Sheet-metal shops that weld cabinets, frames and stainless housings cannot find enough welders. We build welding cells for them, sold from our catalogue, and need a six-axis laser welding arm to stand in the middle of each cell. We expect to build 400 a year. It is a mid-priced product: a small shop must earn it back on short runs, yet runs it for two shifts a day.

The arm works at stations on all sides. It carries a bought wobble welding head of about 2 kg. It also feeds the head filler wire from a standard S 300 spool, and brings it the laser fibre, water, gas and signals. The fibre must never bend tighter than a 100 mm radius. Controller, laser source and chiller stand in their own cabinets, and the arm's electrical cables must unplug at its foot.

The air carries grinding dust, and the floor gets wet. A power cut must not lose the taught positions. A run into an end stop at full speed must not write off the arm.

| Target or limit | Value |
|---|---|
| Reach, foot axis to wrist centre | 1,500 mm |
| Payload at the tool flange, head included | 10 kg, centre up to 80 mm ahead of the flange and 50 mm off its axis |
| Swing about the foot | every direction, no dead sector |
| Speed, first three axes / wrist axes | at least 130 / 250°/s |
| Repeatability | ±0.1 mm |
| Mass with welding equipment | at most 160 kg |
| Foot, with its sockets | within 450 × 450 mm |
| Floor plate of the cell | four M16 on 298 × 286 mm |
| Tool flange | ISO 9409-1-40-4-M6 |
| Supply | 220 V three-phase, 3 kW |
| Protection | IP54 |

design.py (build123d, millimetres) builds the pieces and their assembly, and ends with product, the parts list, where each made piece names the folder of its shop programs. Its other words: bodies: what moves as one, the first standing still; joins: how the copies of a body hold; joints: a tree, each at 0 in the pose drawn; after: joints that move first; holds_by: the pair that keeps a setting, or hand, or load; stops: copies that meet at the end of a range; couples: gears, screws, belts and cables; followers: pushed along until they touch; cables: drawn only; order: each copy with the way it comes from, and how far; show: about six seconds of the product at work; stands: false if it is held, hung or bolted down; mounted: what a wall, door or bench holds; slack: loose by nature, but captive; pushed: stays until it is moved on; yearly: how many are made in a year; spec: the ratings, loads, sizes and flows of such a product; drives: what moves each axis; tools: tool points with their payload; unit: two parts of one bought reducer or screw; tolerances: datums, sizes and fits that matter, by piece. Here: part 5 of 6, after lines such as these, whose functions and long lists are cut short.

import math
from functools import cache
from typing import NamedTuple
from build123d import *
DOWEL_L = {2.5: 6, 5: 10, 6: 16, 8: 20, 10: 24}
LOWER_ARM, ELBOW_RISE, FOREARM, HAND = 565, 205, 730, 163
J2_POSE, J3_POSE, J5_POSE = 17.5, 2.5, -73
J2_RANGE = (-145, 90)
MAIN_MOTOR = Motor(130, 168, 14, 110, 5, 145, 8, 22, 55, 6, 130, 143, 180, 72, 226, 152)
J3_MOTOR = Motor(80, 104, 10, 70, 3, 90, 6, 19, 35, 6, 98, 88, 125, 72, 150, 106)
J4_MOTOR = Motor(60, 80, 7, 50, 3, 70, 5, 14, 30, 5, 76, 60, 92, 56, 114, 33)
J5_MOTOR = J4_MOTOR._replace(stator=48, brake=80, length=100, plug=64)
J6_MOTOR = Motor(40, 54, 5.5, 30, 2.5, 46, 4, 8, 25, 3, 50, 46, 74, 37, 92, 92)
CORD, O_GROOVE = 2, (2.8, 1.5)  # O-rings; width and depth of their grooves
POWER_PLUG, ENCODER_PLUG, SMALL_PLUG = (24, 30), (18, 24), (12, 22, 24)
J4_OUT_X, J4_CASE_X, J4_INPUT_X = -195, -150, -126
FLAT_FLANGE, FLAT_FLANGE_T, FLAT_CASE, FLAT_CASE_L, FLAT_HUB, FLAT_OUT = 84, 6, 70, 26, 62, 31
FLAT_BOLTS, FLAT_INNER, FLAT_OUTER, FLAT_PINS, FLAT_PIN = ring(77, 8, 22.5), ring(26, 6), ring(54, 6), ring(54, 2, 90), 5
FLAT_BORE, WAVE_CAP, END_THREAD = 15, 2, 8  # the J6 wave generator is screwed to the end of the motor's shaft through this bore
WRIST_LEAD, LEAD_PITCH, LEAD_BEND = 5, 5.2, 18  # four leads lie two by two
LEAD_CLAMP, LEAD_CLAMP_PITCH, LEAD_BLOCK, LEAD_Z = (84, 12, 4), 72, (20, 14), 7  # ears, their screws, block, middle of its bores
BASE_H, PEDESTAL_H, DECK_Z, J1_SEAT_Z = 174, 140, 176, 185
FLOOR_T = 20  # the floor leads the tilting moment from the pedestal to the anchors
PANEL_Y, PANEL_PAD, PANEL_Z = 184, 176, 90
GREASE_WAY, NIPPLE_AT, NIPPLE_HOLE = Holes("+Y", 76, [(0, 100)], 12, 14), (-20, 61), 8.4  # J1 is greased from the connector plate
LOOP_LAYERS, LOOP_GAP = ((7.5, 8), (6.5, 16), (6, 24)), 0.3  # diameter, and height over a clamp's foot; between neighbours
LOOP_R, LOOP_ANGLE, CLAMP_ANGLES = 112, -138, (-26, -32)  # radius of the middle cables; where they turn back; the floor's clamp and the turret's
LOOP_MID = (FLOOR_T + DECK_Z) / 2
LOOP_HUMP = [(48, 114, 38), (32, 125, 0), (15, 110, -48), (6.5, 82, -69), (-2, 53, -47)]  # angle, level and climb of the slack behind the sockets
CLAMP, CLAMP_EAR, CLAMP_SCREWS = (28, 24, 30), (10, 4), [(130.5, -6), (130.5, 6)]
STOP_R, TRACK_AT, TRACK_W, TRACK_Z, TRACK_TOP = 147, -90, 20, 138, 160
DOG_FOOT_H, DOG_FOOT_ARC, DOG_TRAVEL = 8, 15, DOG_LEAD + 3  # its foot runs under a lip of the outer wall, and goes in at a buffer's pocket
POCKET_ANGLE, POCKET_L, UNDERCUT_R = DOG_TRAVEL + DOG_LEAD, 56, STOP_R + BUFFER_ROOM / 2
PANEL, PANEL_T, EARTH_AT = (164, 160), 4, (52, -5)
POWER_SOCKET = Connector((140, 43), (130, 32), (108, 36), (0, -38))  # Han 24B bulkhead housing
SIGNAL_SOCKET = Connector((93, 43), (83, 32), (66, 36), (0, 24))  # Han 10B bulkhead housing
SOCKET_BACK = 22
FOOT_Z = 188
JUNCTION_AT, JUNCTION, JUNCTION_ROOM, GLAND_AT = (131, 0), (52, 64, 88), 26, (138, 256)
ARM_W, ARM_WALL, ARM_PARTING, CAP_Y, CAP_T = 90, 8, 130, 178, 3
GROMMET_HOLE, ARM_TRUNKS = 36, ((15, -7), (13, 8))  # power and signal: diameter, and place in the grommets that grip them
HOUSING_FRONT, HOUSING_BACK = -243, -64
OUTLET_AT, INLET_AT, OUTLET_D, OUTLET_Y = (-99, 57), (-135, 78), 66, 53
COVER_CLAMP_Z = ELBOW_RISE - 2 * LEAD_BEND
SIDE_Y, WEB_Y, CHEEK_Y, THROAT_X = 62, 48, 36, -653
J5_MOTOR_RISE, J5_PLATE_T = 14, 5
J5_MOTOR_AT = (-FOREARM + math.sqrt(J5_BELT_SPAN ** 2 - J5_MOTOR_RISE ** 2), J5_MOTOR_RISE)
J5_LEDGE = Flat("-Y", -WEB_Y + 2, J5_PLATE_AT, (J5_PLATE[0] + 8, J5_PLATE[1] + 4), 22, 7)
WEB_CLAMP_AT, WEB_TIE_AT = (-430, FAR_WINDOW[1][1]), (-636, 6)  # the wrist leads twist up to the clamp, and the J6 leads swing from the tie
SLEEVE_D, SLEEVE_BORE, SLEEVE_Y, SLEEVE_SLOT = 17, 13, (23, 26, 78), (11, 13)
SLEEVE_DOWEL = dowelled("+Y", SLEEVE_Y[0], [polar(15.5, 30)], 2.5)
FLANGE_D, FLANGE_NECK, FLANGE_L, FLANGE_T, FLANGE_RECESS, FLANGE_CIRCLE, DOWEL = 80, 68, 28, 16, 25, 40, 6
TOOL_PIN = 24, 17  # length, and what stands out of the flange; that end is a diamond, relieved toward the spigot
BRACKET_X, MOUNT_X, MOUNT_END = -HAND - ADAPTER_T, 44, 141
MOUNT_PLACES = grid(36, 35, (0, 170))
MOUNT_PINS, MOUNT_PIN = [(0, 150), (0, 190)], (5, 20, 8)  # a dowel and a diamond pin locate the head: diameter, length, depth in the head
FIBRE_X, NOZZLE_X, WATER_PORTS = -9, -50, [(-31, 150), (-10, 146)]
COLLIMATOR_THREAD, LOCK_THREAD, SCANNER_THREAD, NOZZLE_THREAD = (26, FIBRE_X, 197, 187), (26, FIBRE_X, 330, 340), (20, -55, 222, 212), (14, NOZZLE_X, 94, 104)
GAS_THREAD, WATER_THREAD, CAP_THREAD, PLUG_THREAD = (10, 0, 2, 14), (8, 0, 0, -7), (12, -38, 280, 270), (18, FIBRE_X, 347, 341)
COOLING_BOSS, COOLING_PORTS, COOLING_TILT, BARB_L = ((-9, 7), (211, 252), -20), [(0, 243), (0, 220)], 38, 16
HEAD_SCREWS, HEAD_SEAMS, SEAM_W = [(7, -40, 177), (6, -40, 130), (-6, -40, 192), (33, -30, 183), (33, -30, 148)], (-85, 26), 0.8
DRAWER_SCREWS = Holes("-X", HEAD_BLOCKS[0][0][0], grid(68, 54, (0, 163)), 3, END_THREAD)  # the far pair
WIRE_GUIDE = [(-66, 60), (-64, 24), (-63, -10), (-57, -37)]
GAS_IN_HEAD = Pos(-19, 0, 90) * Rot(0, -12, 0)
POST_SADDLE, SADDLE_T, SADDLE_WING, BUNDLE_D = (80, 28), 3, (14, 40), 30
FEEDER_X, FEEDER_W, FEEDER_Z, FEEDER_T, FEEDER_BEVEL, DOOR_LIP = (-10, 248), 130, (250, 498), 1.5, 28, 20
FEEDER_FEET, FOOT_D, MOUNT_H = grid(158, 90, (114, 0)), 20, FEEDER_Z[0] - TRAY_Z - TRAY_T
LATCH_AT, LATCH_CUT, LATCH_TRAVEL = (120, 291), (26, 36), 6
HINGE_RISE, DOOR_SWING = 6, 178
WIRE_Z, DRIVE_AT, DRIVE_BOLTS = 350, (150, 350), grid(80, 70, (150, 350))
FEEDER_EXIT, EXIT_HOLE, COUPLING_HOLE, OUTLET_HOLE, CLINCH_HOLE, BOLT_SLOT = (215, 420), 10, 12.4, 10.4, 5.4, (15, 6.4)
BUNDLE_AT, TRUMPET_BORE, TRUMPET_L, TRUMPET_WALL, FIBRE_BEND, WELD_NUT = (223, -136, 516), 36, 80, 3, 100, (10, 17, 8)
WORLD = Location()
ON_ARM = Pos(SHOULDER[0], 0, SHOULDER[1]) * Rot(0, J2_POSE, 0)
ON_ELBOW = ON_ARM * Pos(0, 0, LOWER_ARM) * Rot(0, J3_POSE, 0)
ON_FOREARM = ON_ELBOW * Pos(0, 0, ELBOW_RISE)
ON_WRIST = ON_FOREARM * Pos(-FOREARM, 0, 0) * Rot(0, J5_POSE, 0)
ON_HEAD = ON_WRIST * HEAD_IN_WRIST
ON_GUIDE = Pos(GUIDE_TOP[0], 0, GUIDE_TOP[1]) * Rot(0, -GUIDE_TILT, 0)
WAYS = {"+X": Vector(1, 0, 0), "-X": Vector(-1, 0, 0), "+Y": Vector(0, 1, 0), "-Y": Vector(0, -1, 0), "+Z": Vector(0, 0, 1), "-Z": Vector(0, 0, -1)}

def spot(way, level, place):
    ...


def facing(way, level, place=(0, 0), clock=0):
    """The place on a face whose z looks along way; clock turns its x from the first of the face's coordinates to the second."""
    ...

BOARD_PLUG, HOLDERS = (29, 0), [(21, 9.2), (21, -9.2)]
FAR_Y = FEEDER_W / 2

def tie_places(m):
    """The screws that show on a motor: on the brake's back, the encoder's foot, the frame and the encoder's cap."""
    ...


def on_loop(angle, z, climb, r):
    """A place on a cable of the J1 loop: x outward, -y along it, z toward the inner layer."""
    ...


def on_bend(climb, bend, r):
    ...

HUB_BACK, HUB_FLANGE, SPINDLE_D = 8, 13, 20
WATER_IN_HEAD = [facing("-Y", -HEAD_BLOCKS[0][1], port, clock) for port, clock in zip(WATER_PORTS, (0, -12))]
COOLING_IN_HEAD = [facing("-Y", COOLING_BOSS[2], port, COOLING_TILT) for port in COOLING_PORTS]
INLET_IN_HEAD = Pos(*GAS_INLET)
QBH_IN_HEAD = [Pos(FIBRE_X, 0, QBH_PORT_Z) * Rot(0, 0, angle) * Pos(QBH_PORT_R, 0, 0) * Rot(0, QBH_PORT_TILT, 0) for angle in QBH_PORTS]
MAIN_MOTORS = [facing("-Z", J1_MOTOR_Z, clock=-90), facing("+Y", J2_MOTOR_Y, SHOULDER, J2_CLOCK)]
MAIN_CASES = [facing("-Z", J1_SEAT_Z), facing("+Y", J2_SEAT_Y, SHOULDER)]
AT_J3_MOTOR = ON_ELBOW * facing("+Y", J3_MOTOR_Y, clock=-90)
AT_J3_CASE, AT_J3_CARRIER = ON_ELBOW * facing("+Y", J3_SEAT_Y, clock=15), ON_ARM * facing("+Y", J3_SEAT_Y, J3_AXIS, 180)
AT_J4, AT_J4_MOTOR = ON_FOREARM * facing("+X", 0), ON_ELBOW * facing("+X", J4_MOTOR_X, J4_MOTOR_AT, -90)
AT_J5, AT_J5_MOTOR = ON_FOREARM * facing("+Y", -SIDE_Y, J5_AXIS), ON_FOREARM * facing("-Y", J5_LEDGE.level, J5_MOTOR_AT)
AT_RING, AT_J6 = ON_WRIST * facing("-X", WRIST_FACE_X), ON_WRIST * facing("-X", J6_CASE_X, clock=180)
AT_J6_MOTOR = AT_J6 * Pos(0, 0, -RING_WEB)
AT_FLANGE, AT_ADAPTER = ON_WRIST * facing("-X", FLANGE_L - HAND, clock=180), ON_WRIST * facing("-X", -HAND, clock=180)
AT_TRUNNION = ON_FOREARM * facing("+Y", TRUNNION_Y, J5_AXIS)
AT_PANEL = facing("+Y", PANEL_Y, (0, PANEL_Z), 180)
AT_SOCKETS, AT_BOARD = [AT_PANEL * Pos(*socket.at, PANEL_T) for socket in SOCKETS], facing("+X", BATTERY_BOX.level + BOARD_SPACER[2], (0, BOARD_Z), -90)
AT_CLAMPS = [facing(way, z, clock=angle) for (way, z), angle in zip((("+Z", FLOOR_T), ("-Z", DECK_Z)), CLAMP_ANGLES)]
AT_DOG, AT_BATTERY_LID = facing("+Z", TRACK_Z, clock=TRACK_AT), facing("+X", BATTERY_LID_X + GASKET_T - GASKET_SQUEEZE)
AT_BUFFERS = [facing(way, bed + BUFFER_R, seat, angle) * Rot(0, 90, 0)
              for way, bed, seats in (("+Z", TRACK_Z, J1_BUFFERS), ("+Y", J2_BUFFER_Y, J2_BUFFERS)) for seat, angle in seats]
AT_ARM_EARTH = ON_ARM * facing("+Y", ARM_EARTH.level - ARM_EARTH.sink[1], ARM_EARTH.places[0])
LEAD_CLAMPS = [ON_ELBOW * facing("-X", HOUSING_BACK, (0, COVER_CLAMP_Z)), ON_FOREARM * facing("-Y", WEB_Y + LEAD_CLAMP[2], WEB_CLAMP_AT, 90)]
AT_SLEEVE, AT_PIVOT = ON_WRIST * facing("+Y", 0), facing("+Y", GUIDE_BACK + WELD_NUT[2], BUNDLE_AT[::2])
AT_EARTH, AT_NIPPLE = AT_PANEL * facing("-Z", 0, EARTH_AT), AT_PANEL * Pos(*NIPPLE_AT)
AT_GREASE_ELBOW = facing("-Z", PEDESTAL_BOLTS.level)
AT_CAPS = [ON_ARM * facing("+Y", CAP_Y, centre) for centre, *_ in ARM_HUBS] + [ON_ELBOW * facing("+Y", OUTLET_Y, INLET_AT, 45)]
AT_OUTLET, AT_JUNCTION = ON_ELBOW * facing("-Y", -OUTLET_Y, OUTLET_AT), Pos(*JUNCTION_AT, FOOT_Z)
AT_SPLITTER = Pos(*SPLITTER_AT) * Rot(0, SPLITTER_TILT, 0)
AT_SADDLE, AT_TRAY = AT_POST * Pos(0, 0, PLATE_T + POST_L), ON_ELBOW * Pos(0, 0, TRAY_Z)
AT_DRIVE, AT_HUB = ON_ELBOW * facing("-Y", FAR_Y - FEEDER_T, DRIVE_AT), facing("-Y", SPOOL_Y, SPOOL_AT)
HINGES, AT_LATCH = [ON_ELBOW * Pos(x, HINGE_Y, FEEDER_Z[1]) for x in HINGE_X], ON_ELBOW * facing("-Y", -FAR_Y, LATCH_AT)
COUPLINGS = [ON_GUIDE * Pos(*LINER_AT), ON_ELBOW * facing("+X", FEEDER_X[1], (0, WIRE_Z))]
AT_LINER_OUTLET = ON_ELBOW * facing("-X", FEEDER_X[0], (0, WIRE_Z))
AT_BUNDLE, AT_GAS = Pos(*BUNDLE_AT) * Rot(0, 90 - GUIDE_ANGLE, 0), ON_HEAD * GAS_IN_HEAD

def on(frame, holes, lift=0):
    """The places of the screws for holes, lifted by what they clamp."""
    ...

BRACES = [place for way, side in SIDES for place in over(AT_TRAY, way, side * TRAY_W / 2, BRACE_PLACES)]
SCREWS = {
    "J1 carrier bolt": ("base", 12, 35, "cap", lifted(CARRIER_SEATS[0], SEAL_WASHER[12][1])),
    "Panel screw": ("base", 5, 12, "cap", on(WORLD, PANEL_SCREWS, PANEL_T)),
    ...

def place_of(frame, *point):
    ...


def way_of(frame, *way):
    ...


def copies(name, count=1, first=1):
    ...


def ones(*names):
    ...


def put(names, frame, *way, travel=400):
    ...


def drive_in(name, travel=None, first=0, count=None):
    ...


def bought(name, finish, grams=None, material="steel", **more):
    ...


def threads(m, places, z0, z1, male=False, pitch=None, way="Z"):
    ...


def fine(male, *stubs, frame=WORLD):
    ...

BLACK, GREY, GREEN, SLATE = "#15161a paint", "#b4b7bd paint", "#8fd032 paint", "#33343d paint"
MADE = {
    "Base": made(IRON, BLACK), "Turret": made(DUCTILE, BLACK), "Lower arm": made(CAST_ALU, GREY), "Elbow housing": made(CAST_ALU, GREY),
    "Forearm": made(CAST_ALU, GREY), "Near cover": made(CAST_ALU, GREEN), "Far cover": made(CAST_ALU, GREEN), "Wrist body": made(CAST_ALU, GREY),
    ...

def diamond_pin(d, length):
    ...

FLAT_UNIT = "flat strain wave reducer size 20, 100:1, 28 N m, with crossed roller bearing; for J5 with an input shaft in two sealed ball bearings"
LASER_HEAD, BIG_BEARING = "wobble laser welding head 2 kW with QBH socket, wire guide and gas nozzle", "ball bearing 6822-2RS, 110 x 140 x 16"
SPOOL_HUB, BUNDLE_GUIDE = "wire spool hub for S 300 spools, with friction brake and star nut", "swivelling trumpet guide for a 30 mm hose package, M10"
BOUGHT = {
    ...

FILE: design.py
    "J5 input bearing": bought(FLAT_UNIT, "steel", 7), "J5 pilot bearing": bought(FLAT_UNIT, "steel", 5),
    "J5 wave generator": bought(FLAT_UNIT, "steel", 110), "J6 wave generator": bought(FLAT_UNIT, "steel", 90),
    "J4 bearing inner ring": bought(BIG_BEARING, "steel", 220), "J4 bearing outer ring": bought(BIG_BEARING, "steel", 280),
    **{f"J5 bearing {part} ring": bought("ball bearing 6805-2RS, 25 x 37 x 7", "steel", grams) for part, grams in (("inner", 9), ("outer", 13))},
    "J6 motor O-ring": {"bought": f"ORING {J6_MOTOR.spigot + 2}x{CORD}", "material": "rubber NBR"},
    "V-ring": bought("V-ring seal VL-325", "black rubber", material="rubber NBR"),
    "J4 belt": bought("timing belt HTD 380-5M-9", "black rubber", 14, "rubber CR"), "J5 belt": bought("timing belt HTD 540-5M-9", "black rubber", 20, "rubber CR"),
    "Socket": bought("heavy-duty connector, size 24B bulkhead housing with two locking levers, modules 9 x 40 A, 12 x 16 A, 12 x 10 A and earth, 400 V, IP65", "grey paint", 480, "aluminium"),
    "Signal socket": bought("heavy-duty connector, size 10B bulkhead housing with two locking levers, 42 contacts, 250 V 10 A, IP65", "grey paint", 240, "aluminium"),
    "Buffer pad": bought("self-adhesive polyurethane bumper pad 19 x 3, 90 Shore A", "black rubber", 1, "TPU"),
    "Board spacer": bought("nylon spacer 3.2 x 6 x 4", "white plastic", material="PA6"),
    "Sleeve dowel": {"bought": f"ISO2338 {SLEEVE_DOWEL.d}x{DOWEL_L[SLEEVE_DOWEL.d]}"},
    "Sleeve wave washer": bought("bearing preload wave washer 31 x 36.6 x 0.3, 2.5 free, 60 N at 1.0", "blackened steel", 0.7, "spring steel"),
    "Main seal washer": bought("hardened seal washer 12 x 24 x 3 with bonded NBR lip", "zinc steel", 8),
    "J3 seal washer": bought("hardened seal washer 10 x 18 x 1.6 with bonded NBR lip", "zinc steel", 2),
    "Grease elbow": bought("push-in elbow M8x1 for 6 mm hose", "nickel", 14, "brass", threads=threads(8, [(0, 0)], 0, -7, True, 1)),
    "Grease nipple": bought("bulkhead grease nipple M8x1 for 6 mm hose", "zinc steel", 14, threads=threads(8, [(0, 0)], 0, 10, True, 1)),
    "Nipple nut": {"bought": "ISO4035 M8x1"}, "J4 motor washer": {"bought": "ISO7089 M4"}, "Pedestal washer": {"bought": "ISO7089 M8"},
    "Earth lug": bought("ring terminal M4", "tin", material="copper"),
    "Eye bolt": bought("lifting eye bolt M12", "zinc steel", 110, threads=threads(12, [(0, 0)], 0, -20.5, True)),
    "Harness junction": bought("harness junction box with keyed plugs, IP65", "black plastic", 320, "PA6"),
    "Harness splitter": bought("heat-shrink breakout boot, four ways", "black rubber", 12, "rubber CR"),
    "Harness clamp": bought("stacking strain relief clamp, nine ways of 6 to 7.5 mm, two screws", "black plastic", 16, "PA6"),
    "Lead clamp": bought("split cable clamp, four ways of 5 mm, two screws", "black plastic", 7, "PA6"),
    "Cable outlet": bought("flanged conduit junction with keyed plugs, IP65", "black plastic", 110, "PA6"),
    "Tie bar": bought("screw-on cable tie mount", "black plastic", 4, "PA6"), "Cable tie": bought("cable tie 4.8 x 200", "black plastic", 1, "PA6"),
    "Grommet": bought("split clamping grommet 36 x 3, bores 15 and 13", "black rubber", 8, "rubber NBR"),
    "Feeder grommet": bought("grommet 10 x 1.5, bore 5", "black rubber", 1, "rubber NBR"),
    "Bumper": bought("stop sleeve 24 x 23 for M12, steel with a polyurethane jacket", "black rubber", 24),
    "Spool hub": bought(SPOOL_HUB, "#2c2d35 plastic", 310, "PA6"), "Spool spindle": bought(SPOOL_HUB, "blackened steel", 250, threads=threads(12, [(0, 0)], 0, 30)),
    "Lock nut": {"bought": "ISO4032 M6"}, "Brace nut": {"bought": "ISO4032 M6"}, "Brace lock nut": {"bought": "ISO4035 M6"}, "Tray nut": {"bought": "DIN315 M6"},
    "Coupling nut": {"bought": "ISO4035 M12x1.5"}, "Outlet nut": {"bought": "ISO4035 M10x1"},
    "Liner coupling": bought("wire liner quick coupling M12 with insulating flange", "blackened steel", 130, threads=threads(12, [(0, 0)], 0, -14, True, 1.5)),
    "Feeder inlet": bought("wire liner inlet M12 with bend protector", "blackened steel", 45, threads=threads(12, [(0, 0)], 0, -14, True, 1.5)),
    "Feeder outlet": bought("bulkhead push-in fitting M10x1 for 5 mm liner", "nickel", 10, "brass", threads=threads(10, [(0, 0)], 0, -10, True, 1)),
    "Weld nut": bought("hexagon weld nut DIN 929 M10", SLATE, threads=threads(WELD_NUT[0], [(0, 0)], 0, WELD_NUT[2])),
    "Bundle pivot": bought(BUNDLE_GUIDE, "zinc steel", 20, threads=threads(WELD_NUT[0], [(0, 0)], 0, 1 - WELD_NUT[2], True)),
    "Bundle trumpet": bought(BUNDLE_GUIDE, "black plastic", 45, "PA6"),
    "Feeder mount": bought("insulating stand-off 20 x 24, M6 both ends", "black plastic", 18, "bakelite", threads=threads(6, [(0, 0)], 0, 10) + threads(6, [(0, 0)], MOUNT_H, MOUNT_H - 10)),
    "Clinch nut": {"bought": "CLINCH M4"}, **{name: bought("surface hinge 40 x 36", "black plastic", 6, "PA6") for name in ("Case hinge leaf", "Door hinge leaf")},
    **{name: bought("snap-in flush slide latch with return spring", "black plastic", 7, "PA6") for name in ("Door latch", "Latch bolt")},
    "Dowel": diamond_pin(DOWEL, TOOL_PIN[0]), "Head dowel": {"bought": "ISO2338 {}x{}".format(*MOUNT_PIN)}, "Head diamond pin": diamond_pin(*MOUNT_PIN[:2]),
    **{name: {"bought": f"ISO2338 {FLAT_PIN}x{DOWEL_L[FLAT_PIN]}"} for name in ("J5 dowel", "J6 dowel")},
    "Wire drive": bought("four-roll wire drive with gear motor 24 V 50 W", "aluminium", 2100,
                         threads=threads(5, [(x - DRIVE_AT[0], z - DRIVE_AT[1]) for x, z in DRIVE_BOLTS], 0, 12)),
    "Head body": bought(LASER_HEAD, "#d0d2d6 paint", 1350, "aluminium", threads=threads(6, MOUNT_PLACES, MOUNT_X, MOUNT_X - 13, way="X")
                        + [thread for x, y, z in HEAD_SCREWS for thread in threads(3, [(x, z)], y, y + END_THREAD, way="Y")]
                        + threads(3, DRAWER_SCREWS.places, DRAWER_SCREWS.level, DRAWER_SCREWS.level + END_THREAD, way="X")
                        + fine(False, COLLIMATOR_THREAD, SCANNER_THREAD, NOZZLE_THREAD) + fine(False, GAS_THREAD, frame=GAS_IN_HEAD)
                        + [thread for port in WATER_IN_HEAD for thread in fine(False, WATER_THREAD, frame=port)]),
    **{f"Head {part}": bought(LASER_HEAD, finish, grams, "aluminium", threads=screwed) for part, finish, grams, screwed in (
        ("collimator", "aluminium", 200, fine(True, COLLIMATOR_THREAD, LOCK_THREAD) + [thread for port in COOLING_IN_HEAD for thread in fine(False, WATER_THREAD, frame=port)]),
        ("gas nut", "brass", 3, []), ("gas fitting", "nickel", 6, []), ("fibre lock", BLACK, 30, fine(False, LOCK_THREAD, PLUG_THREAD)),
        ("fibre plug", "steel", 90, fine(True, PLUG_THREAD)),
        ("scanner", BLACK, 190, fine(True, SCANNER_THREAD) + fine(False, CAP_THREAD)), ("scanner cap", "#c0201c paint", 50, fine(True, CAP_THREAD)),
        ("nozzle", "steel", 110, fine(True, NOZZLE_THREAD)),
        ("gas pipe", "aluminium", 45, fine(True, GAS_THREAD)), ("gas tip", "brass", 25, []), ("water fitting", "nickel", 8, fine(True, WATER_THREAD)))},
    **{name: {"bought": f"ISO{dict(cap=4762, button=7380, set=4026)[kind]} M{m}x{length}"} for name, (_, m, length, kind, _) in SCREWS.items() if kind != "plug"},
    **{name: bought("taper plug DIN 906 M8x1", "blackened steel", 2, threads=threads(m, [(0, 0)], 0, -length, True, 1))
       for name, (_, m, length, kind, _) in SCREWS.items() if kind == "plug"},
}


def motor_case(name, k=1):
    """The fixed parts of a motor."""
    count = len(tie_places({"Main": MAIN_MOTOR, "J3": J3_MOTOR, "J4": J4_MOTOR, "J5": J5_MOTOR, "J6": J6_MOTOR}[name]))
    parts = ["stator", "brake", "encoder", *(["power plug", "encoder plug"] if name == "Main" else ["plug"])]
    return [f"{name} motor {part}-{k}" for part in parts] + copies(f"{name} motor tie screw", count, count * (k - 1) + 1)


def gear_case(name, k=1):
    return [f"{name} reducer case-{k}", f"{name} reducer lip seal-{k}", *copies(f"{name} reducer bearing", 2, 2 * k - 1)]


def gear_carrier(name, k=1):
    return [f"{name} reducer carrier-{k}", *copies(f"{name} reducer disc", 2, 2 * k - 1), *copies(f"{name} reducer crank", 3, 3 * k - 2)]


HEAD_PINS = ones("Head dowel", "Head diamond pin")
HEAD_PARTS = [f"{name}-1" for name, piece in BOUGHT.items() if piece["bought"] == LASER_HEAD] + copies("Head water fitting", 3, 2)
BODIES = {
    "base": ["Base-1", *gear_carrier("Main"), "Main carrier O-ring-1"], "stop dog": ["Stop dog-1"],
    "turret": [*ones("Turret", "V-ring", "Stop block", "Eye bolt", "Harness junction", "Harness splitter", "Tie bar", "Foot bar", "Spool bracket", "Guide arm", "Spool spindle",
                     "Lock nut", "Liner coupling", "Coupling nut", "Weld nut", "Bundle pivot"), "Harness clamp-2", *gear_case("Main"), *gear_case("Main", 2), *motor_case("Main"),
               *motor_case("Main", 2), *copies("Main case O-ring", 2), *copies("Main motor O-ring", 2), *copies("Main case dowel", 2),
               *copies("Buffer", 2, 3), *copies("Buffer pad", 2, 3)],
    "spool hub": ["Spool hub-1"], "trumpet": ["Bundle trumpet-1"],
    "lower arm": [*ones("Lower arm", "Shoulder cap", "Elbow cap", "J3 carrier O-ring"), *copies("Grommet", 2), *copies("Bumper", 2), *gear_carrier("Main", 2),
                  *gear_carrier("J3"), "Main carrier O-ring-2", *copies("Main seal washer", 6, 7), *copies("J3 seal washer", 6), "Earth lug-2",
                  *copies("Main carrier dowel", 3, 4), *copies("J3 carrier dowel", 3)],
    "elbow": [*ones("Elbow housing", "Inlet cap", "J3 case O-ring", "J3 motor O-ring", "Cable outlet", "J4 belt", "J4 reducer case", "J4 bearing outer ring", "Belt cover",
                    "Tube lid", "Post foot", "Post", "Post saddle", "Pedestal foot", "Pedestal", "Pedestal head", "Tray", "Feeder case", "Feeder front", "Feeder back",
                    "Feeder grommet", "Feeder inlet", "Feeder outlet", "Outlet nut", "Wire drive", "J3 case dowel", "Lead clamp", "J4 input bearing"), "Grommet-3", "Coupling nut-2",
              *gear_case("J3"), *motor_case("J3"), *motor_case("J4"), *copies("Brace nut", 4), *copies("Brace lock nut", 4), *copies("Pedestal washer", 4),
              *copies("Cable tie", 2), *copies("Tray nut", 4), *copies("Feeder mount", 4), *copies("Clinch nut", 4), *copies("Case hinge leaf", 2), *copies("J4 motor washer", 4)],
    "door": [*ones("Feeder door", "Door latch"), *copies("Clinch nut", 4, 5), *copies("Door hinge leaf", 2)], "latch bolt": ["Latch bolt-1"],
    "forearm": [*ones("Forearm", "Near cover", "Far cover", "Motor plate", "J5 belt", "Wrist reducer case", "Trunnion", "Lead guard", "J5 bearing inner ring", "J4 reducer output",
                      "Cable tube", "J4 bearing inner ring", "J5 input bearing"), "J4 input bearing-2", "Lead clamp-2", "Tie bar-2", *motor_case("J5")],
    "wrist": [*ones("Wrist body", "J6 ring", "Wrist reducer output", "J5 bearing outer ring", "Lead sleeve", "Sleeve dowel", "Sleeve wave washer", "J6 motor O-ring"), "Wrist reducer case-2",
              *motor_case("J6"), *copies("J5 dowel", 2), "J5 pilot bearing-1"],
    "flange": [*ones("Tool flange", "Dowel", "Adapter", "Head bracket"), "Wrist reducer output-2", *copies("J6 dowel", 2), *HEAD_PINS, *HEAD_PARTS],
    "J1 rotor": ["Main motor rotor-1", "Main input gear-1"], "J2 rotor": ["Main motor rotor-2", "Main input gear-2"], "J3 rotor": ones("J3 motor rotor", "J3 input gear"),
    "J4 rotor": ["J4 motor rotor-1", "Pulley-1"], "J4 input": ones("J4 wave generator", "J4 pulley"),
    "J5 rotor": ["J5 motor rotor-1", "Pulley-2"], "J5 input": ["J5 wave generator-1", "Pulley-3"], "J6 rotor": ones("J6 motor rotor", "J6 wave generator"),
}
for screw_name, (screw_body, *_, screw_places) in SCREWS.items():
    BODIES[screw_body] += copies(screw_name, len(screw_places))


def hinge(name, on_body, moves, frame, limits=None, pose=0):
    return {"name": name, "type": "hinge", "on": on_body, "moves": moves, "at": place_of(frame, 0, 0, 0), "axis": way_of(frame),
            **({"range": [end - pose for end in limits]} if limits else {})}


def cable(d, finish, *runs):
    """runs: (body, frame, point, heading, point, heading, ...)"""
    return {"d": d, "finish": finish,
            "through": [[name, place_of(frame, *p), way_of(frame, *w)] for name, frame, *rest in runs for p, w in zip(rest[::2], rest[1::2])]}


def reducer_group(name, k, joint, at):
    return {"group": f"{joint} reducer", "steps": [{"put": gear_case(name, k) + gear_carrier(name, k)}, {"put": [f"{name} case O-ring-{k}"], "in_place": "opened"},
                                                   put(f"{name} carrier O-ring-{k}", at, travel=20), put(copies(f"{name} carrier dowel", 3, 3 * k - 2), at, travel=20),
                                                   put(f"{name} case dowel-{k}", at, *ZN, travel=30)]}


def motor_group(name, k, joint, at):
    return {"group": f"{joint} motor", "steps": [{"put": motor_case(name, k) + [f"{name} motor rotor-{k}"]}, put(f"{name} motor O-ring-{k}", at, travel=80),
                                                 put(f"{name} input gear-{k}", at, travel=80), drive_in(f"{joint} gear set screw")]}


def brace_steps(first):
    return [put(copies("Brace nut", 2, first + 1), BRACES[first], *ZN, travel=20), put(copies("Brace lock nut", 2, first + 1), BRACES[first], travel=20),
            drive_in("Brace screw", first=first, count=2)]


X, Y, Z, XN, YN, ZN = (tuple(WAYS[way]) for way in ("+X", "+Y", "+Z", "-X", "-Y", "-Z"))
RUBBER, BLUE, EARTH = "black rubber", "#1c48c8 plastic", "#b8c820 plastic"
POWER_R, POWER_Z = 0.48 * MAIN_MOTOR.square + POWER_PLUG[1], -MAIN_MOTOR.plug - 6
ENCODER_R, ENCODER_Z = MAIN_MOTOR.cap / 2 + ENCODER_PLUG[1] - 10, 14 - MAIN_MOTOR.length + ENCODER_PLUG[0] / 2


def along_rib(up, inward):
    """From the junction along the near rib to the splitter."""
    x, z = GLAND_AT[0] - inward, GLAND_AT[1] + up
    return [("turret", WORLD, (x, -JUNCTION[1] / 2 - 2, z), YN, (x, -56, z), YN, (74, inward - 120, z), XN, (-20, inward - 126, z - 2), XN), ("turret", AT_SPLITTER, (up, inward, 0), Z)]


def rib_lead(d, up, inward, *runs):
    """One of four leads that lie side by side in a sleeve, and part in the splitter."""
    return cable(d, RUBBER, *along_rib(up, inward), ("turret", AT_SPLITTER, (1.5 * up, 1.5 * inward, 22), (up, inward, 14)), *runs)


def base_cable(d, height, socket_z, mouth_z, column):
    """From its socket over a hump of slack, which lets the connector plate out by 60, to the clamp on the floor;
    round the pedestal and back on the upper run, through the turret's clamp and up into the junction."""
    across, half, rise, bend = column * (d + LOOP_GAP), CLAMP[1] / 2, 20, LOOP_MID - FLOOR_T - height
    r, up = LOOP_R + across, mouth_z - socket_z
    clamped = (r, half, height), YN, (r, -half, height), YN
    lower, upper = ([angle + (LOOP_ANGLE - angle) * share for share in (0.4, 0.7)] for angle in CLAMP_ANGLES)
    upturn = [AT_CLAMPS[1] * Pos(LOOP_R - 0.7, -half - rise, -rise) * Rot(0, 0, -5) * Rot(angle, 0, 0) * Pos(across, 0, rise + height) for angle in (0, 45, 90)]
    return cable(d, RUBBER, ("base", WORLD, (across, PANEL_Y + PANEL_T - SOCKET_BACK, socket_z), YN),
                 ("base", Pos(11, 136, socket_z + up / 6) * Rot(0, 0, 41), (across, 0, 0), (0, -90, up)),
                 ("base", on_loop(66, mouth_z, 1.5 * up, 122) * Rot(0, 0, -9), (across, 0, 0), YN),
                 *(("base", on_loop(*place, r), (0, 0, height - LOOP_LAYERS[1][1]), YN) for place in LOOP_HUMP), ("base", AT_CLAMPS[0], *clamped),
                 *(("base", on_loop(angle, FLOOR_T + height, 0, r), (0, 0, 0), YN) for angle in lower),
                 *(("base" if climb <= 90 else "turret", on_bend(climb, bend, r), (0, 0, 0), YN) for climb in range(0, 181, 15)),
                 *(("turret", on_loop(angle, DECK_Z - height, 180, r), (0, 0, 0), YN) for angle in upper[::-1]), ("turret", AT_CLAMPS[1], *clamped),
                 *(("turret", at, (0, 0, 0), YN) for at in upturn), ("turret", upturn[-1], (0, rise + DECK_Z - FOOT_Z - JUNCTION_ROOM, 0), YN))


def arm_trunk(d, side):
    """In on the J2 axis and out on the J3 axis, with a free bight outside each."""
    x, z = GLAND_AT[0], GLAND_AT[1] + side
    return cable(d, RUBBER, ("turret", WORLD, (x, JUNCTION[1] / 2 + 2, z), Y, (x, 64, z), Y, (74, 134, z - 14), (-1, 0.3, -0.2), (-60, 236, z - 16), (-0.6, 0.75, 0.2)),
                 ("lower arm", AT_CAPS[0], (side, 0, 40), ZN, (side, 0, 0), ZN),
                 ("lower arm", ON_ARM, (5 + side, 130, 49), (0.1, 0, 1), (34 + side, 130, 300), Z, (5 + side, 130, LOWER_ARM - 49), (-0.1, 0, 1)),
                 ("lower arm", AT_CAPS[1], (side, 0, 0), Z, (side, 0, 45), Z), ("elbow", AT_CAPS[2], (side, 0, CAP_Y + 45 - OUTLET_Y), ZN, (side, 0, 0), ZN),
                 ("elbow", ON_ELBOW * facing("+Y", 24 - OUTLET_Y, OUTLET_AT, 45), (side, 0, 0), (0.1, 0.2, -1)))


def wrist_lead(across, out, *runs):
    """Loose cores in a braid: from the cable outlet through the clamp on the belt cover and the cable tube to the clamp on the forearm's web."""
    x, z, r = HOUSING_BACK - LEAD_Z, COVER_CLAMP_Z - LEAD_CLAMP[1] / 2, LEAD_BEND
    y, half = WEB_Y + LEAD_CLAMP[2] - LEAD_Z + across, LEAD_CLAMP[1] / 2
    return cable(WRIST_LEAD, RUBBER, ("elbow", ON_ELBOW, (out - 104, across - 35, 72), Z, (x - 2 * r + out, across, z - 2 * r), Z, (x - r, across, z - r - out), X,
                                      (x + out, across, z), Z, (x + out, across, ELBOW_RISE - r), Z, (x - r, across, ELBOW_RISE + out), XN),
                 ("forearm", ON_FOREARM, (-240, across, out), XN, (WEB_CLAMP_AT[0] + half, y, WEB_CLAMP_AT[1] + out), XN, (WEB_CLAMP_AT[0] - half, y, WEB_CLAMP_AT[1] + out), XN), *runs)

def j6_lead(out):
    """Past the J5 motor to the tie, in a bight that follows the wrist, and in through the sleeve."""
    tie, y, bend = WEB_Y + 9 + WRIST_LEAD / 2, SLEEVE_Y[2] - WRIST_LEAD, 3 * WRIST_LEAD
    return wrist_lead(LEAD_PITCH / 2, out, ("forearm", ON_FOREARM, (-490, tie, 12 + out), XN, (WEB_TIE_AT[0], tie, out), XN),
                      ("forearm", ON_FOREARM * Pos(-FOREARM, 0, 0), (57, y - 4, out - 11), (-1, 0.2, 0), (39 + out, y, 7), Z, (21, y, 25 + out), XN),
                      ("wrist", ON_WRIST, (bend - 2, y, out), XN, (-2, y - bend, out), YN, (-2, SLEEVE_Y[0], out), YN, (-3, -6, out), YN))


def hose_end(port):
    return "flange", ON_HEAD * port, (0, BARB_L, 10), YN


CABLES = [
    # The upper run is 106 degrees long as drawn, 196 at J1 = 180, 16 at J1 = -180 and 9 with the buffer crushed
    *(base_cable(*layer, PANEL_Z + socket.at[1] + up, crest_z, column)
      for layer, socket, up, crest_z in zip(LOOP_LAYERS, (POWER_SOCKET, POWER_SOCKET, SIGNAL_SOCKET), (-6, 6, 0), (72, 84, 111)) for column in (-1, 0, 1)),
    # The grease hose takes its slack round the hump
    cable(6, "white plastic", ("base", AT_NIPPLE, (0, 0, -16), ZN),
          ("base", WORLD, (47, 130, 143), (1, -0.6, -0.2), (110, 107, 124), (0.8, -0.9, -1), (87, 71, 53), (-1, 0.1, -0.35), (15, 106, 82), (-0.9, -0.45, 1),
           (0, GREASE_WAY.level - 2, GREASE_WAY.places[0][1]), YN), ("base", AT_GREASE_ELBOW, (0, -14, 11), Y)),
    # From the battery board through the back of its box to the signal socket
    *(cable(1.5, finish, ("base", AT_BOARD, (BOARD_PLUG[0], y, 9), Z, (BOARD_PLUG[0] + 9, y, 17), X),
            ("base", WORLD, (152, y, 54), XN, (130, y, 54), XN, (122, 4 + y, 62), (0, 0.6, 1), (124 + y, 48, 88), (0.2, 1, 0), (112 + y, 100, 52 + y), (-0.6, 0.8, 0),
             (60, 142, 106 + y), (-0.7, 0.25, 0.5)), ("base", AT_SOCKETS[1], (-24, y, -SOCKET_BACK), Z))
      for finish, y in (("red plastic", 1.25), ("black plastic", -1.25))),
    cable(3, EARTH, ("base", AT_EARTH, (-4, 0, 0.8), (-1, 0, 0.6), (-22, 3, 12), (-0.85, 0.5, 0.1), (-29, 15.5, 13), Y)),
    # J1 and J2
    cable(26, "#1d1f28 fabric", *along_rib(0, 0)),
    rib_lead(9, 4.6, 3.5, ("turret", MAIN_MOTORS[0], (POWER_R - 6, 7, POWER_Z + 9), (-0.25, -0.6, -0.8))),
    rib_lead(9, -4.6, 3.5, ("turret", MAIN_MOTORS[1], (POWER_R, 0, POWER_Z), (-1, 0.25, -0.25))),
    rib_lead(6, 4, -4.5, ("turret", WORLD, (2, -112, 400), (0.3, 0.4, 1)), ("turret", MAIN_MOTORS[0], (ENCODER_R + 10, 0, ENCODER_Z - 9), XN)),
    rib_lead(6, -4, -4.5, ("turret", MAIN_MOTORS[1], (ENCODER_R + 10, 0, ENCODER_Z - 9), XN)),
    *(arm_trunk(*trunk) for trunk in ARM_TRUNKS),
    cable(3, EARTH, ("lower arm", AT_ARM_EARTH, (0, -4, 0.8), (0, -0.6, 1), (-7, -20, 32), (0, -0.3, 1), (-7, -26, 50), Z)),
    # J3 and J4: a power lead of 7 and an encoder lead of 5 in a conduit of 18; two leads of 5 in a conduit of 12
    cable(18, RUBBER, ("elbow", ON_ELBOW, (-101, -80, 37), (0.05, -0.1, -1), (-76, -88, -24), (0.7, 0, -0.7), (-13, -91, -50), X)),
    cable(12, RUBBER, ("elbow", ON_ELBOW, (-85, -82, 72), (0.5, -0.2, 0.85), (-84, -98, 114), (-0.5, -0.3, 0.8), (-132, -114, 156), (-0.6, 0, 0.8))),
    cable(5, RUBBER, ("elbow", ON_ELBOW, (-126, -113, 149), (-1, 0, -0.1), (-195, -117, 143), XN, (-213, -117, 161), Z, (-213, -117, 170), Z)),
    # J5 and J6, power and encoder; they unplug at the cable outlet when the J4 belt is changed
    *(wrist_lead(-LEAD_PITCH / 2, out, ("forearm", ON_FOREARM, (J5_MOTOR_AT[0] + 41, J5_LEDGE.level + J5_MOTOR.plug, J5_MOTOR_RISE + out), XN))
      for out in (LEAD_PITCH / 2, -LEAD_PITCH / 2)),
    *(j6_lead(out) for out in (LEAD_PITCH / 2, -LEAD_PITCH / 2)),
    # Wire liner, from the spool bracket to the feeder: 2075 long, of which the farthest pose (J2 -145, J3 -60) takes 1960 with bends of 100.
    # The cell's balancer carries its bight, with the process bundle
    cable(10, RUBBER, ("turret", COUPLINGS[0], (0, 0, 70), Z),
          ("turret", WORLD, (450, -110, 765), (1, 0.9, 0.2), (900, 380, 770), (0.7, 1, 0), (990, 508, 926), Z),
          ("elbow", WORLD, (900, 380, 1082), (-0.7, -1, 0), (590, 55, 1100), (-1, -0.6, 0.05)), ("elbow", COUPLINGS[1], (0, 0, 70), ZN)),
    cable(5, "white plastic", ("elbow", ON_ELBOW, (FEEDER_X[1] - 14, 0, WIRE_Z), XN, (DRIVE_AT[0] + 65, 0, WIRE_Z), XN)),
    # The liner leaves in line with the rolls, and sweeps behind the forearm into the bundle's sleeve
    cable(5, "white plastic", ("elbow", ON_ELBOW, (DRIVE_AT[0] - 65, 0, WIRE_Z), XN, (FEEDER_X[0] + 10, 0, WIRE_Z), XN)),
    cable(5, "white plastic", ("elbow", ON_ELBOW, (FEEDER_X[0] - 10, 0, WIRE_Z), XN, (-165, 56, 304), (-0.68, 0.56, -0.47),
                               (-330, 132, 244), (-1, 0.2, -0.12), (-500, 146, 258), (-1, 0.08, 0.25), (-690, 166, 312), (-1, 0.25, 0.2))),
    # The drive's lead goes through the far wall into the sleeve
    cable(5, RUBBER, ("elbow", ON_ELBOW, (40, 36, 362), Z, (120, 24, FEEDER_EXIT[1]), X, (FEEDER_EXIT[0], FAR_Y - 6, FEEDER_EXIT[1]), Y, (FEEDER_EXIT[0], FAR_Y + 4, FEEDER_EXIT[1]), Y,
                      (222, 96, 450), (0.2, 0, 1), (238, 97, 514), (0.2, 0, 1))),
    # Process bundle: it slides through the trumpet. The cell carries it from there to the laser unit; here its slack lies on the floor
    cable(BUNDLE_D, "#1d1f28 fabric", ("turret", WORLD, (150, 440, 16), YN, (176, 272, 110), (0.1, -0.6, 0.8), (180, 130, 222), (0, -1, 0.22), (182, -50, 262), (0, -0.9, 0.45),
                                       (184, -132, 410), (0.15, -0.1, 1)), ("trumpet", AT_BUNDLE, (0, 0, 0), Z), ("turret", WORLD, (312, -120, 680), (0.35, 0.3, 1)),
          ("elbow", WORLD, (372, -42, 860), (0.28, 0.45, 1), (434, 70, 1082), (0.13, 0.25, 1), (412, 98, 1286), (-0.5, 0, 0.87), (256, 55, 1444), (-0.8, -0.3, 0.6)),
          ("elbow", AT_SADDLE, (34, 0, SADDLE_T + BUNDLE_D / 2), XN, (-34, 0, SADDLE_T + BUNDLE_D / 2), XN),
          ("elbow", WORLD, (-80, 14, 1547), (-0.9, 0.15, -0.35), (-290, 65, 1462), (-0.9, 0.2, -0.35), (-512, 150, 1428), (-1, 0.45, 0.08), (-757, 245, 1508), (-0.8, 0.1, 0.55)),
          ("flange", WORLD, (-842, 132, 1578), (-0.05, -1, 0.05), (-836, 6, 1466), (-0.08, -0.12, -1)), ("flange", ON_HEAD, (FIBRE_X, 0, 398), ZN)),
    # Water, gas and signals at the head
    cable(7, BLUE, ("flange", ON_HEAD, (6, -14, 408), (-0.5, -0.6, -0.6), (-19, -46, 325), (-0.1, -0.1, -1)), hose_end(WATER_IN_HEAD[0])),
    cable(7, BLUE, ("flange", ON_HEAD, (0, -8, 406), (1, -0.3, -0.2), (31, -24, 356), ZN, (26, -48, 256), (-0.1, 0, -1)), hose_end(WATER_IN_HEAD[1])),
    cable(6, BLUE, ("flange", ON_HEAD, (-4, 12, 402), (0.2, 0.6, -0.8), (4, 28, 325), ZN, (18, 2, 284), (0.1, -1, 0), (19, -28, 302), (-0.1, -0.3, 0.9), (-2, -33, 322), XN,
                    (-23, -31, 299), ZN), hose_end(COOLING_IN_HEAD[0])),
    cable(6, BLUE, ("flange", ON_HEAD, (-8, -14, 402), (-0.4, -0.6, -0.8), (-24, -38, 320), (-0.1, 0, -1)), hose_end(COOLING_IN_HEAD[1])),
    *(cable(6, BLUE, ("flange", ON_HEAD, (0, 4 + 4 * side, 434), (0.6, 0.2 + 0.2 * side, -1)), ("flange", ON_HEAD * port, (0, 0, BARB_L), ZN)) for port, side in zip(QBH_IN_HEAD, (-1, 1))),
    cable(6, RUBBER, ("flange", ON_HEAD, (-16, -12, 400), (-0.3, -0.5, -1), (-30, -28, 320), ZN, (-27, -28, 250), (0.1, 0, -1)), ("flange", ON_HEAD * INLET_IN_HEAD, (0, 0, BARB_L), ZN)),
    cable(9, RUBBER, ("flange", ON_HEAD, (-18, -10, 398), (-0.3, -0.4, -1), (-40, -27, 310), (-0.2, 0, -1), (-42, -24, 266), (0, 0.3, -1))),
    cable(8, "#9a9ca2 plastic", ("flange", ON_HEAD, (-34, 12, 94), ZN, (-32, 12, 44), (0.2, 0, -1), (-8, 6, 12), (0.9, -0.3, -0.3))),
    cable(8, "#9a9ca2 plastic", ("flange", ON_HEAD, (8, 20, 110), (0.1, 0, -1), (12, 16, 60), ZN, (2, 7, 22), (-0.4, -0.4, -0.8))),
    cable(5, "white plastic", ("flange", ON_HEAD, (-16, 12, 400), (-0.3, 0.5, -0.8), (-56, 48, 250), ZN, (-66, 48, 120), ZN, (WIRE_GUIDE[0][0], 0, WIRE_GUIDE[0][1]), ZN)),
]
STATION, SEAM_ABOVE, SEAM_END, SEAM_MIDDLE = 85, (13, -13, -13, 17, 36, 22), (12.4, -16.5, -19, 20.8, 45.6, 26.8), (0, -14.3, -21.2, 0, 47.7, 0)


def reach(station, pose, side, seconds, **more):
    """A move to a pose at one of the two work stations; side is -1 at the start of its 400 mm seam and 1 at the end."""
    j1, j2, j3, j4, j5, j6 = pose
    return {"move": {"J1": station + side * j1, "J2": j2, "J3": j3, "J4": side * j4, "J5": j5, "J6": side * j6}, "seconds": seconds, **more}


def weld(station, swing):
    return [reach(station, SEAM_ABOVE, -1, swing), reach(station, SEAM_END, -1, 0.25), reach(station, SEAM_MIDDLE, 0, 0.5, steady=True),
            reach(station, SEAM_END, 1, 0.5, steady=True), reach(station, SEAM_ABOVE, 1, 0.25)]


SHOW = [*weld(-STATION, 0.9), *weld(STATION, 1.3), reach(0, (0,) * 6, 0, 0.9)]
# Covers, caps and the connector plate are bedded on liquid gasket
# "wound": with the motor slackened, a belt is hooked behind the flange of one pulley and slid onto the open end of the other
# "opened": an O-ring or the V-ring is stretched into its groove
ORDER = [
    *({"group": f"buffer {k}", "steps": [{"put": [f"Buffer-{k}"]}, put(f"Buffer pad-{k}", at, travel=20)]} for k, at in enumerate(AT_BUFFERS, 1)),
    {"put": ["Base-1"]}, put("Harness clamp-1", WORLD), drive_in("Clamp screw"), put("Loop guide-1", WORLD), drive_in("Loop guide screw"),
    {**put("Stop dog-1", WORLD, travel=60), "turn": {"at": [0, 0, TRACK_Z], "axis": list(Z), "angle": POCKET_ANGLE}},
    put("@buffer 1", WORLD, travel=60), put("@buffer 2", WORLD, travel=60), drive_in("J1 buffer screw"),
    reducer_group("Main", 1, "J1", MAIN_CASES[0]), reducer_group("Main", 2, "J2", MAIN_CASES[1]),
    {"group": "turret", "steps": [{"put": ["Turret-1"]}, put("@J1 reducer", MAIN_CASES[0]), drive_in("J1 case bolt"), put("@J2 reducer", MAIN_CASES[1]), drive_in("J2 case bolt"),
                                  put("@buffer 3", WORLD, *Y), put("@buffer 4", WORLD, *Y), drive_in("J2 buffer screw"),
                                  put("Stop block-1", WORLD, *ZN, travel=60), drive_in("Stop block bolt"), {"put": ["V-ring-1"], "in_place": "opened"},
                                  put("Harness clamp-2", WORLD, *ZN, travel=60), drive_in("Upper clamp screw")]},
    put("@turret", WORLD), put(copies("Main seal washer", 6), WORLD, *ZN, travel=140), drive_in("J1 carrier bolt"), put("Grease elbow-1", AT_GREASE_ELBOW, travel=140),
    drive_in("J1 fill plug"), drive_in("J2 fill plug"), put("Eye bolt-1", WORLD, travel=40),
    motor_group("Main", 1, "J1", MAIN_MOTORS[0]), put("@J1 motor", MAIN_MOTORS[0], *ZN), drive_in("J1 motor bolt"),
    motor_group("Main", 2, "J2", MAIN_MOTORS[1]), put("@J2 motor", MAIN_MOTORS[1], *ZN), drive_in("J2 motor bolt"),
    put("Harness junction-1", WORLD), drive_in("Junction screw"), put("Tie bar-1", WORLD, *YN), drive_in("Tie bar screw"), put("Harness splitter-1", WORLD, *YN),
    {"group": "panel", "steps": [{"put": ["Connector plate-1"]}, put(ones("Socket", "Signal socket"), AT_PANEL, travel=60), drive_in("Socket screw"),
                                 put("Grease nipple-1", AT_PANEL, *ZN, travel=40), put("Nipple nut-1", AT_PANEL, travel=30),
                                 put("Earth lug-1", AT_EARTH, travel=40), drive_in("Earth screw")]},
    put("@panel", AT_PANEL, travel=100), drive_in("Panel screw"),
    put(copies("Board spacer", 4), AT_BOARD, travel=60), put("Battery board-1", AT_BOARD, travel=60), drive_in("Board screw", 60),
    put("Battery gasket-1", AT_BOARD, travel=40), put("Battery lid-1", AT_BOARD, travel=40), drive_in("Battery lid screw"),
    {"group": "lower arm", "steps": [{"put": ["Lower arm-1"]}, put("Earth lug-2", AT_ARM_EARTH, travel=100), drive_in("Arm earth screw", 100)]},
    put("@lower arm", WORLD, *Y), put(copies("Main seal washer", 6, 7), WORLD, *Y), drive_in("J2 carrier bolt"), drive_in("Arm drain plug"),
    put(copies("Bumper", 2), WORLD, *YN), drive_in("Bumper screw"),
    reducer_group("J3", 1, "J3", AT_J3_CASE), motor_group("J3", 1, "J3", AT_J3_MOTOR),
    {"group": "J4 motor", "steps": [{"put": motor_case("J4") + ["J4 motor rotor-1"]}, put("Pulley-1", AT_J4_MOTOR, travel=40), drive_in("J4 motor set screw")]},
    {"group": "J4 reducer", "steps": [{"put": ones("J4 reducer case", "J4 reducer output", "J4 wave generator") + copies("J4 input bearing", 2)},
                                      put("J4 pulley-1", AT_J4, travel=80), drive_in("J4 pulley screw", 60), put("Cable tube-1", AT_J4, *ZN, travel=150)]},
    {"group": "J5 reducer", "steps": [{"put": ones("Wrist reducer case", "Wrist reducer output", "J5 wave generator", "J5 input bearing", "J5 pilot bearing")},
                                      put("Pulley-3", AT_J5, *ZN, travel=40), drive_in("J5 input set screw"), put(copies("J5 dowel", 2), AT_J5, travel=20)]},
    {"group": "J5 motor", "steps": [{"put": motor_case("J5") + ["J5 motor rotor-1"]}, put("Motor plate-1", AT_J5_MOTOR, travel=50), drive_in("J5 motor screw"),
                                    put("Pulley-2", AT_J5_MOTOR, travel=40), drive_in("J5 motor set screw")]},
    {"group": "J6 motor", "steps": [{"put": motor_case("J6") + ["J6 motor rotor-1"]}, put("J6 motor O-ring-1", AT_J6, travel=40), put("J6 ring-1", AT_J6, travel=80),
                                    drive_in("J6 motor screw")]},
    {"group": "wrist", "steps": [{"put": ["Wrist body-1"]}, put("Sleeve dowel-1", AT_SLEEVE, travel=30)]},
    {"group": "trunnion", "steps": [{"put": ["Trunnion-1"]}, put(ones("J5 bearing inner ring", "J5 bearing outer ring"), AT_TRUNNION, *ZN, travel=20)]},
    {"group": "forearm", "steps": [
        {"put": ["Forearm-1"]}, put(ones("J4 bearing inner ring", "J4 bearing outer ring"), AT_J4, travel=80), put("@J4 reducer", AT_J4, travel=80), drive_in("J4 output screw"),
        put("@wrist", ON_WRIST, *XN, travel=200), put("@J5 reducer", AT_J5, *ZN, travel=80), drive_in("J5 case screw"), drive_in("J5 output screw", 120),
        put("Lead sleeve-1", AT_TRUNNION, travel=60), put("Sleeve wave washer-1", AT_TRUNNION, travel=60), put("@trunnion", AT_TRUNNION, travel=60), drive_in("Trunnion screw"),
        put(["Lead clamp-2", "Tie bar-2"], AT_TRUNNION, travel=40), drive_in("Web clamp screw"), drive_in("Web tie screw"),
        put("@J5 motor", AT_J5_MOTOR, travel=150), drive_in("Motor plate screw"), {"put": ["J5 belt-1"], "in_place": "wound"},
        put("@J6 motor", AT_J6, travel=150), put(["Wrist reducer case-2", "Wrist reducer output-2", "J6 wave generator-1"], AT_J6, travel=60), drive_in("J6 case screw"),
        drive_in("J6 end screw"), put(copies("J6 dowel", 2), AT_J6, travel=20), put("Tool flange-1", AT_J6, travel=40), drive_in("J6 output screw"),
        put("Near cover-1", ON_FOREARM, *YN, travel=60), drive_in("Near cover screw"), put("Far cover-1", ON_FOREARM, *Y, travel=60), drive_in("Far cover screw")]},
    {"group": "elbow", "steps": [{"put": ["Elbow housing-1"]}, put("@J3 reducer", AT_J3_CASE), drive_in("J3 case bolt"), drive_in("J3 fill plug"),
                                 put("@J3 motor", AT_J3_MOTOR, *ZN), drive_in("J3 motor bolt"), put("@J4 motor", AT_J4_MOTOR, *ZN),
                                 put(copies("J4 motor washer", 4), AT_J4_MOTOR, *ZN), drive_in("J4 motor screw")]},
    put("@elbow", WORLD, *YN), put(copies("J3 seal washer", 6), WORLD, *Y), drive_in("J3 carrier bolt"),
    put("@forearm", ON_FOREARM, *XN), drive_in("J4 case screw"), {"put": ["J4 belt-1"], "in_place": "wound"}, put("Lead guard-1", AT_J4, travel=40),
    {"group": "belt cover", "steps": [{"put": ["Belt cover-1"]}, put("Lead clamp-1", LEAD_CLAMPS[0], travel=20), drive_in("Cover clamp screw")]},
    put("@belt cover", AT_J4, travel=60), drive_in("Belt cover screw"), put("Tube lid-1", AT_J4, travel=60), drive_in("Lid screw"),
    put("Cable outlet-1", AT_OUTLET), drive_in("Outlet screw"), put(ones("Shoulder cap", "Elbow cap", "Inlet cap"), WORLD, *Y), drive_in("Arm cap screw"), drive_in("Inlet screw"),
    put(copies("Grommet", 3), WORLD, *Y),
    {"group": "post", "steps": [{"put": ["Post foot-1"]}, put("Post-1", ON_ELBOW, travel=40), put("Post saddle-1", ON_ELBOW, travel=40)]},
    put("@post", ON_ELBOW, travel=60), drive_in("Post screw"),
    {"group": "pedestal", "steps": [{"put": ["Pedestal foot-1"]}, put("Pedestal-1", ON_ELBOW, travel=40), put("Pedestal head-1", ON_ELBOW, travel=40)]},
    put("@pedestal", ON_ELBOW), put(copies("Pedestal washer", 4), ON_ELBOW, travel=20), drive_in("Pedestal bolt"),
    {"group": "tray", "steps": [{"put": ["Tray-1"]}, *brace_steps(0), *brace_steps(2),
                                put(copies("Feeder mount", 4), ON_ELBOW, travel=40), drive_in("Lower mount screw")]},
    put("@tray", ON_ELBOW), drive_in("Tray bolt"), put(copies("Tray nut", 4), ON_ELBOW, *ZN, travel=30),
    {"group": "feeder", "steps": [{"put": ["Feeder case-1"]}, put("Feeder front-1", ON_ELBOW, *XN, travel=20), put("Feeder back-1", ON_ELBOW, *X, travel=20),
                                  put(copies("Clinch nut", 4), ON_ELBOW, *ZN, travel=20), put("Feeder inlet-1", COUPLINGS[1], travel=40),
                                  put("Feeder outlet-1", AT_LINER_OUTLET, travel=20), put("Outlet nut-1", AT_LINER_OUTLET, *ZN, travel=20),
                                  put("Coupling nut-2", COUPLINGS[1], *ZN, travel=20), put("Feeder grommet-1", WORLD, *Y, travel=30)]},
    put("@feeder", ON_ELBOW), drive_in("Upper mount screw"), put("Wire drive-1", AT_DRIVE), drive_in("Drive screw"),
    {"group": "door", "steps": [{"put": ["Feeder door-1"]}, put(copies("Clinch nut", 4, 5), ON_ELBOW, *ZN, travel=20),
                                {"put": ones("Door latch", "Latch bolt"), "turn": {"at": place_of(ON_ELBOW, LATCH_AT[0], -FAR_Y, LATCH_AT[1] - LATCH_CUT[1] / 2),
                                                                                   "axis": way_of(ON_ELBOW, *X), "angle": 80},
                                 "from": way_of(ON_ELBOW, *YN), "travel": 60}]},
    put("@door", ON_ELBOW), *(put([f"Case hinge leaf-{k}", f"Door hinge leaf-{k}"], ON_ELBOW, travel=30) for k in (1, 2)), drive_in("Case hinge screw"), drive_in("Door hinge screw"),
    put("Foot bar-1", WORLD, *YN), put("Spool bracket-1", WORLD, *YN), drive_in("Foot bolt"),
    {"group": "guide", "steps": [{"put": ["Guide arm-1"]}, put("Weld nut-1", AT_PIVOT, travel=20), put(ones("Bundle pivot", "Bundle trumpet"), AT_PIVOT, travel=20),
                                 put("Liner coupling-1", ON_GUIDE, travel=40), put("Coupling nut-1", ON_GUIDE, *ZN, travel=30)]},
    put("@guide", WORLD, *X), drive_in("Lock screw"), put("Lock nut-1", WORLD, *Y, travel=20), put(ones("Spool spindle", "Spool hub"), AT_HUB, travel=60), drive_in("Hub bolt"),
    put("Dowel-1", AT_FLANGE, travel=30), put("Adapter-1", AT_FLANGE, travel=40), put("Head bracket-1", AT_FLANGE, travel=40), drive_in("Tool screw"),
    put(HEAD_PINS, ON_HEAD, *XN, travel=30), put(HEAD_PARTS, ON_HEAD, *XN, travel=100), drive_in("Head screw"), drive_in("Head cover screw"),
    drive_in("Drawer screw"), {"put": copies("Cable tie", 2), "in_place": "tied"},
]

def true_places(zone, *groups):
    """groups: (pilot's diameter, dowel holes), each cut in one set-up. The first one's face and pilot are the datums."""
    pilot, holes = groups[0]
    u, v = (sum(axis) / len(holes.places) for axis in zip(*holes.places))
    datums = spot(holes.way, holes.level, (u + 0.45 * pilot, v)), spot(holes.way, holes.level, (u + pilot / 2, v)) + WAYS[holes.way]
    return {"datums": [place_of(WORLD, *point) for point in datums],
            "features": [{"at": place_of(place, 0, 0, 0), "size": "H7", "position": zone} for _, holes in groups for place in on(WORLD, holes, -holes.depth / 2)]}


product = {
    "name": "Six-axis laser welding arm, 1500 mm, 10 kg",
    "yearly": 400,
    "pieces": {**{name: {"folder": name.lower().replace(" ", "_"), **piece} for name, piece in MADE.items()}, **BOUGHT},
    "bodies": BODIES,
    "joins": [
        *([f"Clinch nut-{k}", "Feeder case-1" if k < 5 else "Feeder door-1", "press"] for k in range(1, 9)),
        ["J4 bearing inner ring-1", "Forearm-1", "press"], ["J5 bearing inner ring-1", "Trunnion-1", "press"],
        *([f"{name} carrier dowel-{3 * k - j}", f"{name} reducer carrier-{k}", "press"] for name, k in (("Main", 1), ("Main", 2), ("J3", 1)) for j in range(3)),
        ["Sleeve dowel-1", "Wrist body-1", "press"], ["Lead guard-1", "Cable tube-1", "press"], *([pin, "Head bracket-1", "press"] for pin in HEAD_PINS),
        *([f"Grommet-{k}", f"{name} cap-1", "press"] for k, name in enumerate(("Shoulder", "Elbow", "Inlet"), 1)),
        # Retaining compound
        ["Cable tube-1", "J4 reducer output-1", "glue"],
        # Self-adhesive
        *([f"Buffer pad-{k}", f"Buffer-{k}", "glue"] for k in range(1, 5)),
        ["Door latch-1", "Feeder door-1", "snap"],
        # TIG corner seams
        ["Feeder front-1", "Feeder case-1", "weld"], ["Feeder back-1", "Feeder case-1", "weld"],
        # MAG fillet welds
        ["Post-1", "Post foot-1", "weld"], ["Post saddle-1", "Post-1", "weld"], ["Pedestal-1", "Pedestal foot-1", "weld"], ["Pedestal head-1", "Pedestal-1", "weld"],
        ["Weld nut-1", "Guide arm-1", "weld"],
        *([f"Cable tie-{k}", "Post saddle-1", "tie"] for k in (1, 2)),
    ],
    # The ranges are the bare arm's, but for the + end of J3, which is set for the feeder. With feeder, post, spool bracket and head on, the controller also keeps out of the poses where these meet the arm
    "joints": [
        hinge("J1", "base", "turret", Pos(0, 0, J1_SEAT_Z), (-180, 180)),
        hinge("J2", "turret", "lower arm", MAIN_CASES[1], J2_RANGE, J2_POSE),
        hinge("J3", "lower arm", "elbow", AT_J3_CASE, (-80, 88), J3_POSE),
        hinge("J4", "elbow", "forearm", AT_J4 * Pos(0, 0, J4_OUT_X), (-170, 170)),
        hinge("J5", "forearm", "wrist", AT_J5 * Pos(0, 0, SIDE_Y), (-110, 110), J5_POSE),
        hinge("J6", "wrist", "flange", AT_J6 * Pos(0, 0, FLAT_CASE_L), (-360, 360)),
        hinge("J1 motor", "turret", "J1 rotor", MAIN_MOTORS[0]), hinge("J2 motor", "turret", "J2 rotor", MAIN_MOTORS[1]),
        hinge("J3 motor", "elbow", "J3 rotor", AT_J3_MOTOR), hinge("J4 input", "elbow", "J4 input", AT_J4 * Pos(0, 0, J4_CASE_X)),
        hinge("J4 motor", "elbow", "J4 rotor", AT_J4_MOTOR), hinge("J5 input", "forearm", "J5 input", AT_J5),
        hinge("J5 motor", "forearm", "J5 rotor", AT_J5_MOTOR), hinge("J6 motor", "wrist", "J6 rotor", AT_J6_MOTOR),
        {**hinge("feeder door", "elbow", "door", HINGES[0] * facing("-X", 0, (0, HINGE_RISE)), (0, DOOR_SWING)), "after": {"latch": LATCH_TRAVEL}, "holds_by": "hand"},
        {"name": "latch", "type": "slide", "on": "door", "moves": "latch bolt", "at": place_of(AT_LATCH, 0, 0, 0), "axis": way_of(AT_LATCH, *Y), "range": [0, LATCH_TRAVEL], "holds_by": "hand"},
        hinge("J1 stop", "base", "stop dog", AT_DOG, (-DOG_TRAVEL, DOG_TRAVEL)),
        {**hinge("spool", "turret", "spool hub", AT_HUB * Pos(0, 0, HUB_BACK)), "holds_by": ones("Spool spindle", "Spool hub")},
        {**hinge("trumpet", "turret", "trumpet", AT_PIVOT), "slack": True},
    ],
    "stops": [{"joint": "feeder door", "at": DOOR_SWING, "between": ["Door hinge screw-1", "Case hinge screw-1"]},
              *({"joint": "latch", "at": end, "between": ["Latch bolt-1", "Door latch-1"]} for end in (0, LATCH_TRAVEL)),
              *({"joint": "J1 stop", "at": side * DOG_TRAVEL, "between": ["Stop dog-1", f"Buffer pad-{k}"]} for side, k in ((1, 1), (-1, 2)))],

    "followers": [{"joint": "J1 stop", "between": ["Stop dog-1", "Stop block-1"], "pushed": True}],
    "couples": [
        {"follows": "J1 motor", "drive": "J1", "ratio": 161, "between": ["Main input gear-1", "Main reducer crank-1"], "unit": True},
        {"follows": "J2 motor", "drive": "J2", "ratio": 161, "between": ["Main input gear-2", "Main reducer crank-4"], "unit": True},
        {"follows": "J3 motor", "drive": "J3", "ratio": -101, "between": ["J3 input gear-1", "J3 reducer crank-1"], "unit": True},
        {"follows": "J4 input", "drive": "J4", "ratio": -50, "between": ["J4 wave generator-1", "J4 reducer output-1"], "unit": True},
        {"follows": "J4 motor", "drive": "J4 input", "between": ["Pulley-1", "J4 pulley-1"], "belt": "J4 belt-1"},
        {"follows": "J5 input", "drive": "J5", "ratio": -100, "between": ["J5 wave generator-1", "Wrist reducer output-1"], "unit": True},
        {"follows": "J5 motor", "drive": "J5 input", "between": ["Pulley-2", "Pulley-3"], "belt": "J5 belt-1"},
        {"follows": "J6 motor", "drive": "J6", "ratio": -100, "between": ["J6 wave generator-1", "Wrist reducer output-2"], "unit": True},
    ],
    # Motor torque x ratio x 0.8 (cycloidal) or 0.7 (strain wave), and no more than the reducer's rating.
    # At full speed the motors turn 4480, 4160, 3640, 3960, 5150 and 5150 rpm; J1 to J3 may turn 5000, J4 to J6 6000.
    "drives": [{"joint": joint, "by": [f"{motor} motor stator-{k}", f"{motor} motor rotor-{k}"], "rated": rated, "peak": peak, "speed": speed, "brake": True}
               for joint, motor, k, rated, peak, speed in (("J1", "Main", 1, 600, 1500, 167), ("J2", "Main", 2, 600, 1500, 155), ("J3", "J3", 1, 245, 610, 216),
                                                           ("J4", "J4", 1, 39, 98, 317), ("J5", "J5", 1, 28, 57, 309), ("J6", "J6", 1, 22, 57, 309))],
    # The payload includes the head and its bracket.
    "tools": [{"on": "Tool flange-1", "at": place_of(AT_ADAPTER, 0, 0, 0), "payload_kg": 10}],
